We build oil-filled pad-mounted transformers and need a 200 A bushing well to carry one primary lead through the tank wall.
On the cable side, a lineman screws a loadbreak insert into the well and plugs a cable elbow onto the insert.

1. Volume: 100,000 a year.
2. Voltage: 25 kV class, 15.2 kV to earth, 60 Hz. It must withstand a 125 kV impulse and 40 kV AC for one minute, and be free of corona at 19 kV.
3. Current: 200 A continuous, with less than 2 W lost, joints included. It must survive 10 kA for 0.17 s and 3.5 kA for 3 s.
4. Cable side, to the IEEE 386 200 A well interface: cavity mouth 44.3 mm, 73 mm deep; centre boss 23.7 mm across its top; cavity and boss tapered 2.6 degrees a side. The live contact face lies 53.2 mm below the mouth, with a 3/8-16 UNC male thread reaching 14 mm above it.
5. Tank: a round hole of 64.3 to 65 mm in a painted wall, flat over 96.8 mm. The well goes in from outside.
6. Our earthed clamp has a 72 mm bore and a 92.6 mm recess, and presses with about 7.5 kN.
7. Oil side: a 3/8-16 terminal for a ring lug with a 10.5 mm hole, 3 mm thick. It is tightened to 12 N·m, must not work loose, and must let the lead be changed.
8. Oil-tight at 1 bar in hot transformer oil. Extra clamp force must not crush the seal.
9. Handling: inserts are tightened to 20 N·m at most; an elbow is pulled off with 890 N.
10. Room: at most 36 mm out from the wall and 105 mm into the tank.
11. At least 50 mm through oil from live metal to earth.
12. Mass under 450 g.

---

**What the well has to survive**

The insert fixes the cavity, and the tank and clamp fix the outside. My freedom lies between them. Four cases size the parts:

- Outward force: 890 N from the elbow, plus oil pressure over the seal, 0.1 N/mm² × π/4 × 87² = 0.59 kN. Together that is 1.5 kN.
- Torque: 20 N·m from the insert and 12 N·m at the terminal.
- Fault current through the thinnest copper.
- 125 kV between the copper and an earthed clamp that stands close round the body.

**Where the wall cuts the cavity**

1. *The cavity straddles the tank wall.* Placed wholly outside, it would stand out more than 73 mm, against 36 allowed. I put the mouth 32 mm out: an 18 mm neck above a 14 mm flange. The rest of the cup hangs in the oil, and the terminal's tip ends 91 mm inside the wall.

2. *Everything below the flange passes the hole.* The ribs measure about 62.3 mm across. A 63.8 mm pilot, 5 mm long, centres the well with 0.5 to 1.2 mm of play on diameter.

**Getting 200 A through the floor**

3. *One solid stud, moulded in.* A removable stud in a threaded sleeve could be replaced when damaged. It would also add a current joint and a leak path, so I accept that a spoilt thread scraps the well.

4. *Copper, not brass.* I estimate 15 micro-ohms in a copper stud and as much in the joints: 200² × 30 × 10⁻⁶ = 1.2 W. Brass has about four times the resistance, so the total becomes about 75 micro-ohms and 3 W, which misses the limit.

5. *A 14.2 mm barrel with a shoulder at each end.* The insert and the first nut seat on copper, so creep of the resin cannot loosen either joint. The shoulders stand 0.5 mm proud of the boss and 1 mm proud of the hub. The barrel leaves (23.7 − 14.2)/2 = 4.75 mm of insulation at the top of the boss.

6. *A 7.6 mm relief beside each shoulder.* It clears the 7.8 mm bore of the mating thread, so the nut or insert reaches the shoulder. Its 45.4 mm² is the least copper section and carries 200/45.4 = 4.4 A/mm². With hot copper at 2.1 × 10⁻⁸ ohm·m and 3.45 MJ/m³K, (I/A)²tρ/c gives about 50 K for the 10 kA fault and 110 K for the 3.5 kA fault.

7. *Grooves for pull, a knurl for torque.* Two grooves, 11.8 mm across and 3 mm wide, lock the barrel lengthwise. One groove face has 49 mm², so 890 N puts 18 MPa on the resin. A 20 mm knurl between them takes 20 N·m at 20,000/(7.1 × π × 14.2 × 20) = 3.2 MPa in shear.

**Keeping air and oil out of the strong field**

8. *A solid neck of filled epoxy.* A hollow nylon neck would be lighter, but it puts a gap that must fill with oil between the cavity and earth. The mass limit allows solid resin. Filled epoxy also expands about as copper does, so heat strains the bond little.

9. *A semiconducting coat as earth shield.* The clamp's bore stands only (72 − 67)/2 = 2.5 mm from the neck, with air between. The coat touches the clamp and takes the voltage off that air. It runs from 4.5 mm below the mouth, over flange and gasket seat, to 3.5 mm past the wall's outer face. At least 11 mm of solid epoxy lies between it and the cavity.

10. *A thin cup with twelve ribs.* The cup wall is 2.9 to 3.7 mm. A solid cone out to the ribs' edge would add some 60 g, cure more slowly and keep the oil off the cup. The ribs tie hub, cup and pilot together. At the thinnest wall the elbow's pull gives 890/379 = 2.35 MPa.

**A seal that cannot be overtightened**

11. *The rim lands on the wall.* A flat gasket under the whole flange would seal, but every extra newton would squeeze it further. I sink the gasket in a seat 3.6 mm deep. A 4.8 mm ring is squeezed by 1.2/4.8 = 25 percent, then the epoxy rim takes the rest.

12. *An inner land keeps the rubber near the clamped rim.* The land is 72 mm across and stops 0.3 mm short of the wall, so the rim lands first. Rubber further in would bend the flange more.

13. *Twelve pockets in the flange.* They cut the resin over the seat from 10.4 to 4.4 mm. The webs between them, about 4.5 mm wide, carry clamp force to the seat's floor.

**Making 100,000 a year**

- Stud: cold formed from ETP copper wire. Threads, reliefs, grooves and knurl are rolled. Forming also hardens the copper, which the torque needs. Thread tips are chamfered and barrel edges rounded.
- Body: epoxy, transfer moulded round the stud in a straight-pull tool that parts at the flange's bead. Pockets open toward the mouth; seat and ribs open the other way. The ribs grow from 1.4 mm at the hub to 2.3 mm at the pilot for draft.
- Shield: carbon paint, sprayed and baked. A 0.2 mm step on the neck marks the mask's edge.
- Gasket: nitrile, cut from cured tube, hence its square edges.
- Bought: three brass 3/8-16 hex nuts and one brass washer, 22.2 × 1.6 mm. For a well that gets no cable, also a 25 kV loadbreak insert and its insulating cap, packed with the well; neither is in the model yet.

**From bare stud to tested well**

1. Degrease the stud, coat its barrel with adhesive and stand it in the mould.
2. Mould the body round it; trim gate and flash.
3. Mask, spray and bake the shield.
4. Test shield resistance, leaks, AC withstand and corona.
5. Slip the gasket over the ribs and stretch it onto the land.
6. Fit the first nut, the washer, the clamp nut and the lock nut. The lug later goes beside the washer.

**Check against the brief**

1. Volume: the processes suit it; cure time and number of cavities are to be tested.
2. Voltage: missed for now. The weak spot is the coat's edge in the oil. I estimate about 9 kV/mm close to it at 125 kV, well over the 2.5 kV/mm guide for whole oil gaps. That edge must be rounded off or covered with insulation; a field calculation has to give the shape, which may cost some play in the hole. Impulse, AC withstand and corona are then to be tested.
3. Current: 1.2 W by estimate; loss and fault heating to be tested.
4. Insert interface: met at the nominal sizes given. The standard's tolerances must be applied before steel is cut. The cavity insulates only with an insert fitted, so an open well is never energised. A rule alone won't keep hands off a live stud, so I supply an insert and insulating cap for every well that gets no cable. They go on before the transformer is first energised.
5. Tank hole: met as drawn, 0.5 to 1.2 mm of play, less the coat's thickness; to be checked again once the coat's edge has its new shape.
6. Clamp: the neck clears the bore by 2.5 mm a side. The rim, 90.6 to 91.0 mm, fits the recess. A bead of 92.6 mm below it would have no play if the clamp reaches that far; at 92 mm the bead leaves (92.6 − 92)/2 = 0.3 mm a side, less the coat. To be tested on the clamp.
7. Terminal: nuts, washer and lug take 29.5 of 31 mm, and the third nut locks the second. Both unscrew, so the lead can be changed. The clamp nut pulls the relief with 12/(0.2 × 0.0095) = 6.3 kN, or 139 MPa. If all 12 N·m twists it too, the equivalent stress is about 280 MPa, against about 340 for cold-formed copper. Annealed copper would yield. To be tested.
8. Seal: the rim stop is met by shape. I estimate 5.1 kN to squeeze the gasket; after the 1.5 kN outward, about 0.9 kN still holds the rim down. Leakage and ageing are to be tested.
9. Handling: to be tested. At 20 N·m the insert pulls the relief with 20/(0.2 × 0.0095) = 10.5 kN, or 231 MPa, and about 305 if half the torque twists it too. If all of it does, the stress is about 460, over the 340 of cold-formed copper. A 40 N·m test torque would yield it in any case. Before release the share that twists the relief must be measured, or the stud made of a stronger copper alloy. Under elbow pull I estimate 38 MPa at the web roots, against about 80 for the epoxy.
10. Room: met, 32 mm out and 91 mm in.
11. Oil distance: met, 55 mm along the axis alone to the coat's edge; a tank wall 8 mm thick would still leave 51 mm.
12. Mass: met, about 385 g. The solid neck is the price of having no gap in the field.

The model that follows still has the plain coat edge, and that holds up the mould's release.

design.py (build123d, millimetres) builds the pieces and their assembly, and ends with product, the parts list, where each made piece names the folder of its shop programs. Its other words: bodies: what moves as one, the first standing still; joins: how the copies of a body hold; joints: a tree, each at 0 in the pose drawn; after: joints that move first; stops: copies that meet at the end of a range; followers: pushed along until they touch; order: each copy with the way it comes from, and how far; show: about six seconds of the product at work; stands: false if it is held, hung or bolted down; mounted: what a wall, door or bench holds; comes_out: pulls right out; part_of: the larger machine; carries: the load of its use; yearly: how many are made in a year; spec: the ratings, loads, sizes and flows of such a product; tools: tool points with their payload.

FILE: design.py
"""200 A bushing well, 15/25 kV, fixed stud, for an outside clamp.
Body and stud share one datum: the stud's contact shoulder in the well, with the mouth toward +z."""
from math import ceil, radians, tan

from build123d import *


# Stud: 3/8-16 UNC-2A at both ends
THREAD_D, PITCH = 9.525, IN / 16
OIL_END, TIP_CHAMFER = 31, 1
RELIEF_D, RELIEF_L = 7.6, 2.4  # under the 7.8 bore of a 3/8-16 UNC-2B thread: insert and nut seat on the shoulders
WELL_END, STUD_D, STUD_EDGE = 14, 14.2, 0.25  # the thread for the insert, and the moulded-in barrel
GROOVE_D, GROOVE_W, GROOVE_IN = 11.8, 3, 5.5  # near each end of the barrel: they seal it and take its pull
KNURL_L = 20  # takes the insert's torque; rolled between the grooves and drawn plain

# Cavity: IEEE 386 200 A bushing well interface; the insert's rubber fills cone and trough
MOUTH_D, MOUTH_EDGE, TAPER = 44.3, 0.8, 2.6  # nominal sizes, without the standard's tolerances
CAVITY_DEPTH, SHOULDER_DEPTH, BOSS_D, TROUGH_R = 73, 53.2, 23.7, 3
SHOULDER_PROUD = 0.5  # above the boss, so that the insert bottoms on copper

# Cup, hub and ribs
LENGTH, BODY_L, CUP_L, DRAFT = 123, 91, 81, 1
CUP_D, CUP_TAPER, CUP_EDGE, LINE_DEPTH, LINE_STEP = 42.5, 3.5, 3, 63, 0.2
HUB_D, HUB_END_D = 25.5, 20
FLOOR_T, HUB_ROOT, CUP_ROOT = 3.5, 1, 3
RIBS, RIB_L, RIB_T, RIB_DRAFT = 12, 89, 1.4, 0.5
SHANK_D, SHANK_L = 62.5, 10  # over the ribs
RIB_SLOPE, RIB_CORNER, RIB_EDGE, RIB_ROOT = 13, 4.5, 0.5, 0.5

# Neck and flange: the rim sits in the 92.6 recess of a well clamp, the neck in its 72 bore
NECK_D, NECK_H, NECK_EDGE, FACE_D = 66.5, 18, 2.5, 60
FLANGE_D, FLANGE_H, RIM_D, RIM_EDGE, BEAD_H, BEAD_EDGE = 92, 14, 90.6, 0.6, 2.2, 0.25
WEBS, WEB_W, WEB_ROOT, POCKET_D = 12, 4.5, 1.2, 82.5
POCKET_DEPTH, POCKET_CORNER, SEAT_D, SEAT_DEPTH = 6, 1.5, 87, 3.6
# The seat's inner land keeps the gasket close to the clamped rim, and stays clear of the tank
LAND_D, LAND_GAP = 72, 0.3
# The pilot centres the well in the 64.3 to 65 tank hole for a pad-mount bushing well
PILOT_D, PILOT_L, PILOT_EDGE = 63.8, 5, 1.5

# Earth shield: a semiconducting coat on the solid neck and the flange; on the pilot it passes through the tank wall
BARE_H = 4.5  # the mouth stays bare down to a fine step on the neck

# Gasket: squeezed 25% when the rim lands on the tank
GASKET_D, GASKET_BORE, GASKET_T = 80.5, 71, 4.8

# Terminal: ASME B18.2.2 3/8-16 hex nuts and a 3/8 x 7/8 flat washer
NUT_AF, NUT_H, NUT_CHAMFER = 14.3, 8.3, 30
WASHER_ID, WASHER_OD, WASHER_T = 10, 22.2, 1.6

# Heights above the contact shoulder
Z_MOUTH = SHOULDER_DEPTH
Z_SHIELD = Z_MOUTH - BARE_H
Z_FLANGE = Z_MOUTH - NECK_H
Z_POCKET = Z_FLANGE - POCKET_DEPTH
Z_TANK = Z_FLANGE - FLANGE_H
Z_SEAT = Z_TANK + SEAT_DEPTH
Z_LAND = Z_TANK + LAND_GAP
Z_PILOT = Z_TANK - PILOT_L
Z_BOSS = -SHOULDER_PROUD
Z_LINE = Z_MOUTH - LINE_DEPTH
Z_TROUGH = Z_MOUTH - CAVITY_DEPTH
Z_FLOOR = Z_TROUGH - FLOOR_T
Z_CUP = Z_MOUTH - CUP_L
Z_RIB = Z_MOUTH - RIB_L
Z_HUB = Z_MOUTH - BODY_L
Z_TIP = Z_MOUTH - LENGTH
Z_NUT = Z_TIP + OIL_END
Z_GROOVES = [Z_HUB + GROOVE_IN, Z_BOSS - GROOVE_IN]

# Heights above the stud's tip, which stands on the floor
DATUM_UP = -Z_TIP
WASHER_UP = OIL_END - NUT_H - WASHER_T


def lean(length, angle=DRAFT):
    return length * tan(radians(angle))


def cup_r(z):
    return CUP_D / 2 + lean(z - Z_CUP, CUP_TAPER)


def outline(*corners):
    """A face through corners (r, z); a third number rounds that corner."""
    with BuildSketch(mode=Mode.PRIVATE) as face:
        with BuildLine():
            Polyline(*[corner[:2] for corner in corners], close=True)
        make_face()
        for r, z, *radius in corners:
            if radius:
                fillet(face.vertices().sort_by_distance((r, z, 0))[0], *radius)
    return face.sketch


def make_stud():
    major, relief, barrel, groove = THREAD_D / 2, RELIEF_D / 2, STUD_D / 2, GROOVE_D / 2
    grooves = [(r, z + side * GROOVE_W / 2, STUD_EDGE)
               for z in Z_GROOVES for r, side in ((barrel, -1), (groove, -1), (groove, 1), (barrel, 1))]
    with BuildPart() as stud:
        with BuildSketch(Plane.XZ):
            add(outline(
                # terminal thread and its relief
                (0, Z_TIP), (major - TIP_CHAMFER, Z_TIP), (major, Z_TIP + TIP_CHAMFER),
                (major, Z_NUT - RELIEF_L), (relief, Z_NUT - RELIEF_L, STUD_EDGE), (relief, Z_NUT, STUD_EDGE),
                # barrel
                (barrel, Z_NUT, STUD_EDGE), *grooves, (barrel, 0, STUD_EDGE),
                # relief and thread for the insert
                (relief, 0, STUD_EDGE), (relief, RELIEF_L, STUD_EDGE), (major, RELIEF_L),
                (major, WELL_END - TIP_CHAMFER), (major - TIP_CHAMFER, WELL_END), (0, WELL_END)))
        revolve(axis=Axis.Z)
    return stud.part


def rib():
    """One rib on +X: it ties hub, cup and pilot together."""
    z_knee, knee = Z_TANK - SHANK_L, SHANK_D / 2 - lean(SHANK_L)
    with BuildPart() as blade:
        with BuildSketch(Plane.XZ):
            add(outline((HUB_END_D / 2, Z_RIB), (knee - lean(z_knee - Z_RIB, RIB_SLOPE), Z_RIB, RIB_CORNER),
                        (knee, z_knee, RIB_CORNER), (SHANK_D / 2, Z_TANK), (HUB_END_D / 2, Z_TANK)))
        extrude(amount=RIB_T / 2, both=True)
        draft(blade.faces().filter_by(Plane.XZ), Plane.XY.offset(Z_RIB), -RIB_DRAFT)
        foot = blade.edges().filter_by(Axis.X).group_by(Axis.Z)[0]
        fillet(foot, RIB_EDGE)
    return blade.part


def head():
    """Neck, pocketed flange, pilot and the upper part of the cup."""
    neck, cap, z_bead = NECK_D / 2, NECK_D / 2 - LINE_STEP, Z_TANK + BEAD_H
    with BuildPart() as top:
        with BuildSketch(Plane.XZ):
            add(outline(
                # mouth face and its rounded rim
                (0, Z_MOUTH), (FACE_D / 2, Z_MOUTH), (FACE_D / 2, Z_MOUTH - LINE_STEP),
                (cap - lean(BARE_H), Z_MOUTH - LINE_STEP, NECK_EDGE), (cap, Z_SHIELD), (neck, Z_SHIELD),
                # pockets, rim and bead
                (neck + lean(Z_SHIELD - Z_POCKET), Z_POCKET, POCKET_CORNER),
                (POCKET_D / 2 - lean(POCKET_DEPTH), Z_POCKET, POCKET_CORNER), (POCKET_D / 2, Z_FLANGE),
                (RIM_D / 2, Z_FLANGE, RIM_EDGE), (RIM_D / 2 + lean(Z_FLANGE - z_bead), z_bead),
                (FLANGE_D / 2, z_bead, BEAD_EDGE), (FLANGE_D / 2, Z_TANK, BEAD_EDGE),
                # gasket seat, its inner land and the pilot
                (SEAT_D / 2, Z_TANK, BEAD_EDGE), (SEAT_D / 2 - lean(SEAT_DEPTH), Z_SEAT, RIM_EDGE),
                (LAND_D / 2 + lean(Z_SEAT - Z_LAND), Z_SEAT, RIM_EDGE), (LAND_D / 2, Z_LAND, BEAD_EDGE),
                (PILOT_D / 2 + lean(LAND_GAP), Z_LAND, BEAD_EDGE), (PILOT_D / 2 - lean(PILOT_L), Z_PILOT, PILOT_EDGE),
                # the cup's wall is a little thicker above a fine step
                (cup_r(Z_PILOT) + LINE_STEP, Z_PILOT, CUP_ROOT), (cup_r(Z_LINE) + LINE_STEP, Z_LINE), (0, Z_LINE)))
        revolve(axis=Axis.Z)
        with BuildSketch(Plane.XY.offset(Z_POCKET - WEB_ROOT)):
            with PolarLocations((NECK_D + POCKET_D) / 4, WEBS, start_angle=180 / WEBS):
                Rectangle((POCKET_D - NECK_D) / 2 + 2 * WEB_ROOT, WEB_W)
        extrude(amount=POCKET_DEPTH + WEB_ROOT, taper=DRAFT)
        seams = top.edges(Select.NEW)
        at_neck = seams.group_by(Axis.Z)[-1].sort_by_distance((0, 0, Z_FLANGE))[:WEBS]
        fillet(seams.filter_by_position(Axis.Z, Z_SEAT, Z_FLANGE - WEB_ROOT) + at_neck, WEB_ROOT)
    return top.part


def make_body():
    with BuildPart() as body:
        # cup, dished floor and hub
        with BuildSketch(Plane.XZ):
            add(outline((0, Z_TANK), (cup_r(Z_TANK), Z_TANK), (CUP_D / 2, Z_CUP, CUP_EDGE), (HUB_D / 2, Z_FLOOR, HUB_ROOT),
                        (HUB_D / 2 - lean(Z_FLOOR - Z_RIB), Z_RIB - RIB_ROOT - RIB_EDGE / 2), (HUB_END_D / 2, Z_HUB), (0, Z_HUB)))
        revolve(axis=Axis.Z)
        blade = rib()
        with PolarLocations(0, RIBS, start_angle=180 / RIBS):
            add(blade)
        fillet(body.edges(Select.NEW).filter_by_position(Axis.Z, Z_HUB, Z_PILOT), RIB_ROOT)
        add(head())
        # boss, trough and cone
        with BuildSketch(Plane.XZ):
            add(outline((0, Z_BOSS), (BOSS_D / 2, Z_BOSS, MOUTH_EDGE),
                        (BOSS_D / 2 + lean(Z_BOSS - Z_TROUGH, TAPER), Z_TROUGH, TROUGH_R),
                        (MOUTH_D / 2 - lean(CAVITY_DEPTH, TAPER), Z_TROUGH, TROUGH_R), (MOUTH_D / 2, Z_MOUTH), (0, Z_MOUTH)))
        revolve(axis=Axis.Z, mode=Mode.SUBTRACT)
        fillet(body.edges().group_by(Axis.Z)[-1].sort_by(SortBy.LENGTH)[0], MOUTH_EDGE)
        add(make_stud(), mode=Mode.SUBTRACT)
    return body.part


def make_gasket():
    with BuildPart() as gasket:
        with BuildSketch():
            Circle(GASKET_D / 2)
            Circle(GASKET_BORE / 2, mode=Mode.SUBTRACT)
        extrude(amount=GASKET_T)
    return gasket.part


def make_nut():
    flat, reach = NUT_AF / 2, NUT_AF / 10
    drop = lean(reach, NUT_CHAMFER)
    with BuildPart() as nut:
        with BuildSketch():
            RegularPolygon(flat, 6, major_radius=False)
        extrude(amount=NUT_H)
        with BuildSketch(Plane.XZ):
            add(outline((THREAD_D / 2, 0), (flat, 0), (flat + reach, drop),
                        (flat + reach, NUT_H - drop), (flat, NUT_H), (THREAD_D / 2, NUT_H)))
        revolve(axis=Axis.Z, mode=Mode.INTERSECT)
    return nut.part


def make_washer():
    with BuildPart() as washer:
        with BuildSketch():
            Circle(WASHER_OD / 2)
            Circle(WASHER_ID / 2, mode=Mode.SUBTRACT)
        extrude(amount=WASHER_T)
        fillet(washer.edges().filter_by(GeomType.CIRCLE).group_by(SortBy.RADIUS)[-1], WASHER_T / 4)
    return washer.part


def thread(male, z_from, z_to):
    return {"male": male, "d": THREAD_D, "pitch": PITCH, "from": [0, 0, z_from], "to": [0, 0, z_to]}


if __name__ == "__main__":
    nut = make_nut()
    assembly = Compound(children=[
        Location((0, 0, DATUM_UP)) * make_body(),  # Body-1
        Location((0, 0, DATUM_UP)) * make_stud(),  # Stud-1
        Location((0, 0, DATUM_UP + Z_SEAT - GASKET_T)) * make_gasket(),  # Gasket-1
        Location((0, 0, OIL_END - NUT_H), (0, 0, -3)) * nut,  # Nut-1
        Location((0, 0, WASHER_UP)) * make_washer(),  # Washer-1
        Location((0, 0, WASHER_UP - NUT_H), (0, 0, 25)) * nut,  # Nut-2
        Location((0, 0, WASHER_UP - 2 * NUT_H), (0, 0, 28)) * nut,  # Nut-3
    ])

DOWN_THE_STUD = {"at": [0, 0, WASHER_UP], "axis": [0, 0, -1]}
LOCK_OFF, CLAMP_OFF = (360 * ceil(z / PITCH) for z in (WASHER_UP - NUT_H, WASHER_UP))

product = {
    "name": "200 A bushing well",
    "yearly": 100000,
    "part_of": "oil-filled pad-mounted transformer",
    "pieces": {
        "Body": {"folder": "body", "material": "epoxy moulding compound", "finish": "black plastic"},
        "Stud": {"folder": "stud", "material": "copper ETP", "finish": "copper",
                 "threads": [thread(True, Z_TIP, Z_NUT - RELIEF_L), thread(True, RELIEF_L, WELL_END)]},
        "Gasket": {"folder": "gasket", "material": "rubber NBR", "finish": "black rubber"},
        "Nut": {"bought": "ASME B18.2.2 hex nut 3/8-16 UNC, brass", "material": "brass C360", "finish": "brass",
                "grams": 8, "threads": [thread(False, 0, NUT_H)]},
        "Washer": {"bought": "flat washer 3/8 x 7/8 x 1/16 in, brass", "material": "brass C260", "finish": "brass", "grams": 4},
    },
    # "press": the gasket is only stretched over the seat's inner land until the tank wall squeezes it
    "joins": [["Body-1", "Stud-1", "overmould"], ["Gasket-1", "Body-1", "press"]],
    # the first nut unscrews too, but stays tight on the stud's shoulder and has no joint
    "bodies": {"well": ["Body-1"], "washer": ["Washer-1"], "clamp nut": ["Nut-2"], "lock nut": ["Nut-3"]},
    "joints": [
        {"name": "lock", "type": "screw", "on": "well", "moves": "lock nut", **DOWN_THE_STUD, "pitch": PITCH,
         "range": [0, LOCK_OFF], "comes_out": True},
        {"name": "clamp", "type": "screw", "on": "well", "moves": "clamp nut", **DOWN_THE_STUD, "pitch": PITCH,
         "range": [0, CLAMP_OFF], "comes_out": True, "after": {"lock": LOCK_OFF}},
        {"name": "washer", "type": "slide", "on": "well", "moves": "washer", **DOWN_THE_STUD,
         "range": [0, WASHER_UP + WASHER_T], "comes_out": True},
    ],
    "followers": [{"joint": "washer", "between": ["Washer-1", "Nut-2"], "toward": 1}],
    "stops": [{"joint": "lock", "at": 0, "between": ["Nut-3", "Nut-2"]},
              {"joint": "clamp", "at": 0, "between": ["Nut-2", "Washer-1"]},
              {"joint": "washer", "at": 0, "between": ["Washer-1", "Nut-1"]}],
    "show": [{"move": {"lock": 1620}, "seconds": 1.5}, {"move": {"clamp": 720}, "seconds": 1.5},
             {"move": {"clamp": 0}, "seconds": 1.5}, {"move": {"lock": 0}, "seconds": 1.5}],
    "order": [
        {"put": ["Stud-1"]},
        {"put": ["Body-1"], "from": [0, 0, 1], "travel": 60},  # moulded in place round the stud, not slid on
        {"put": ["Gasket-1"], "from": [0, 0, -1], "travel": 100},
        *[{"put": [copy], "from": [0, 0, -1], "travel": 35}  # the nuts are screwed on
          for copy in ("Nut-1", "Washer-1", "Nut-2", "Nut-3")],
    ],
    "carries": [{"on": ["Stud-1"], "newtons": 890, "way": [0, 0, 1]}],  # an elbow is pulled off the insert
    "stands": False,
    "mounted": ["Body-1"],  # the tank's clamp holds the flange and earths its coat
    "spec": {
        "size": [FLANGE_D, FLANGE_D, LENGTH],
        "mates": [["Body-1", "bushing well", [0, 0, DATUM_UP + Z_TANK], [0, 0, -1]], ["Body-1", "IEEE 386 200 A insert"],
                  ["Stud-1", "3/8-16"]],
        "swap": {"pull": [0, 0, 1], "grip": "Body-1", "release": "tank clamp and terminal nuts", "live": False, "tools": True},
        "loads": [{"joint": "clamp", "newton_metres": 12}, {"in": "Body-1", "bar": 1}],
        "volts": 25000, "amps": 200, "hz": 60, "ka": 10, "bil_kv": 125, "watts_lost": 1.2, "grams": 385,
    },
}
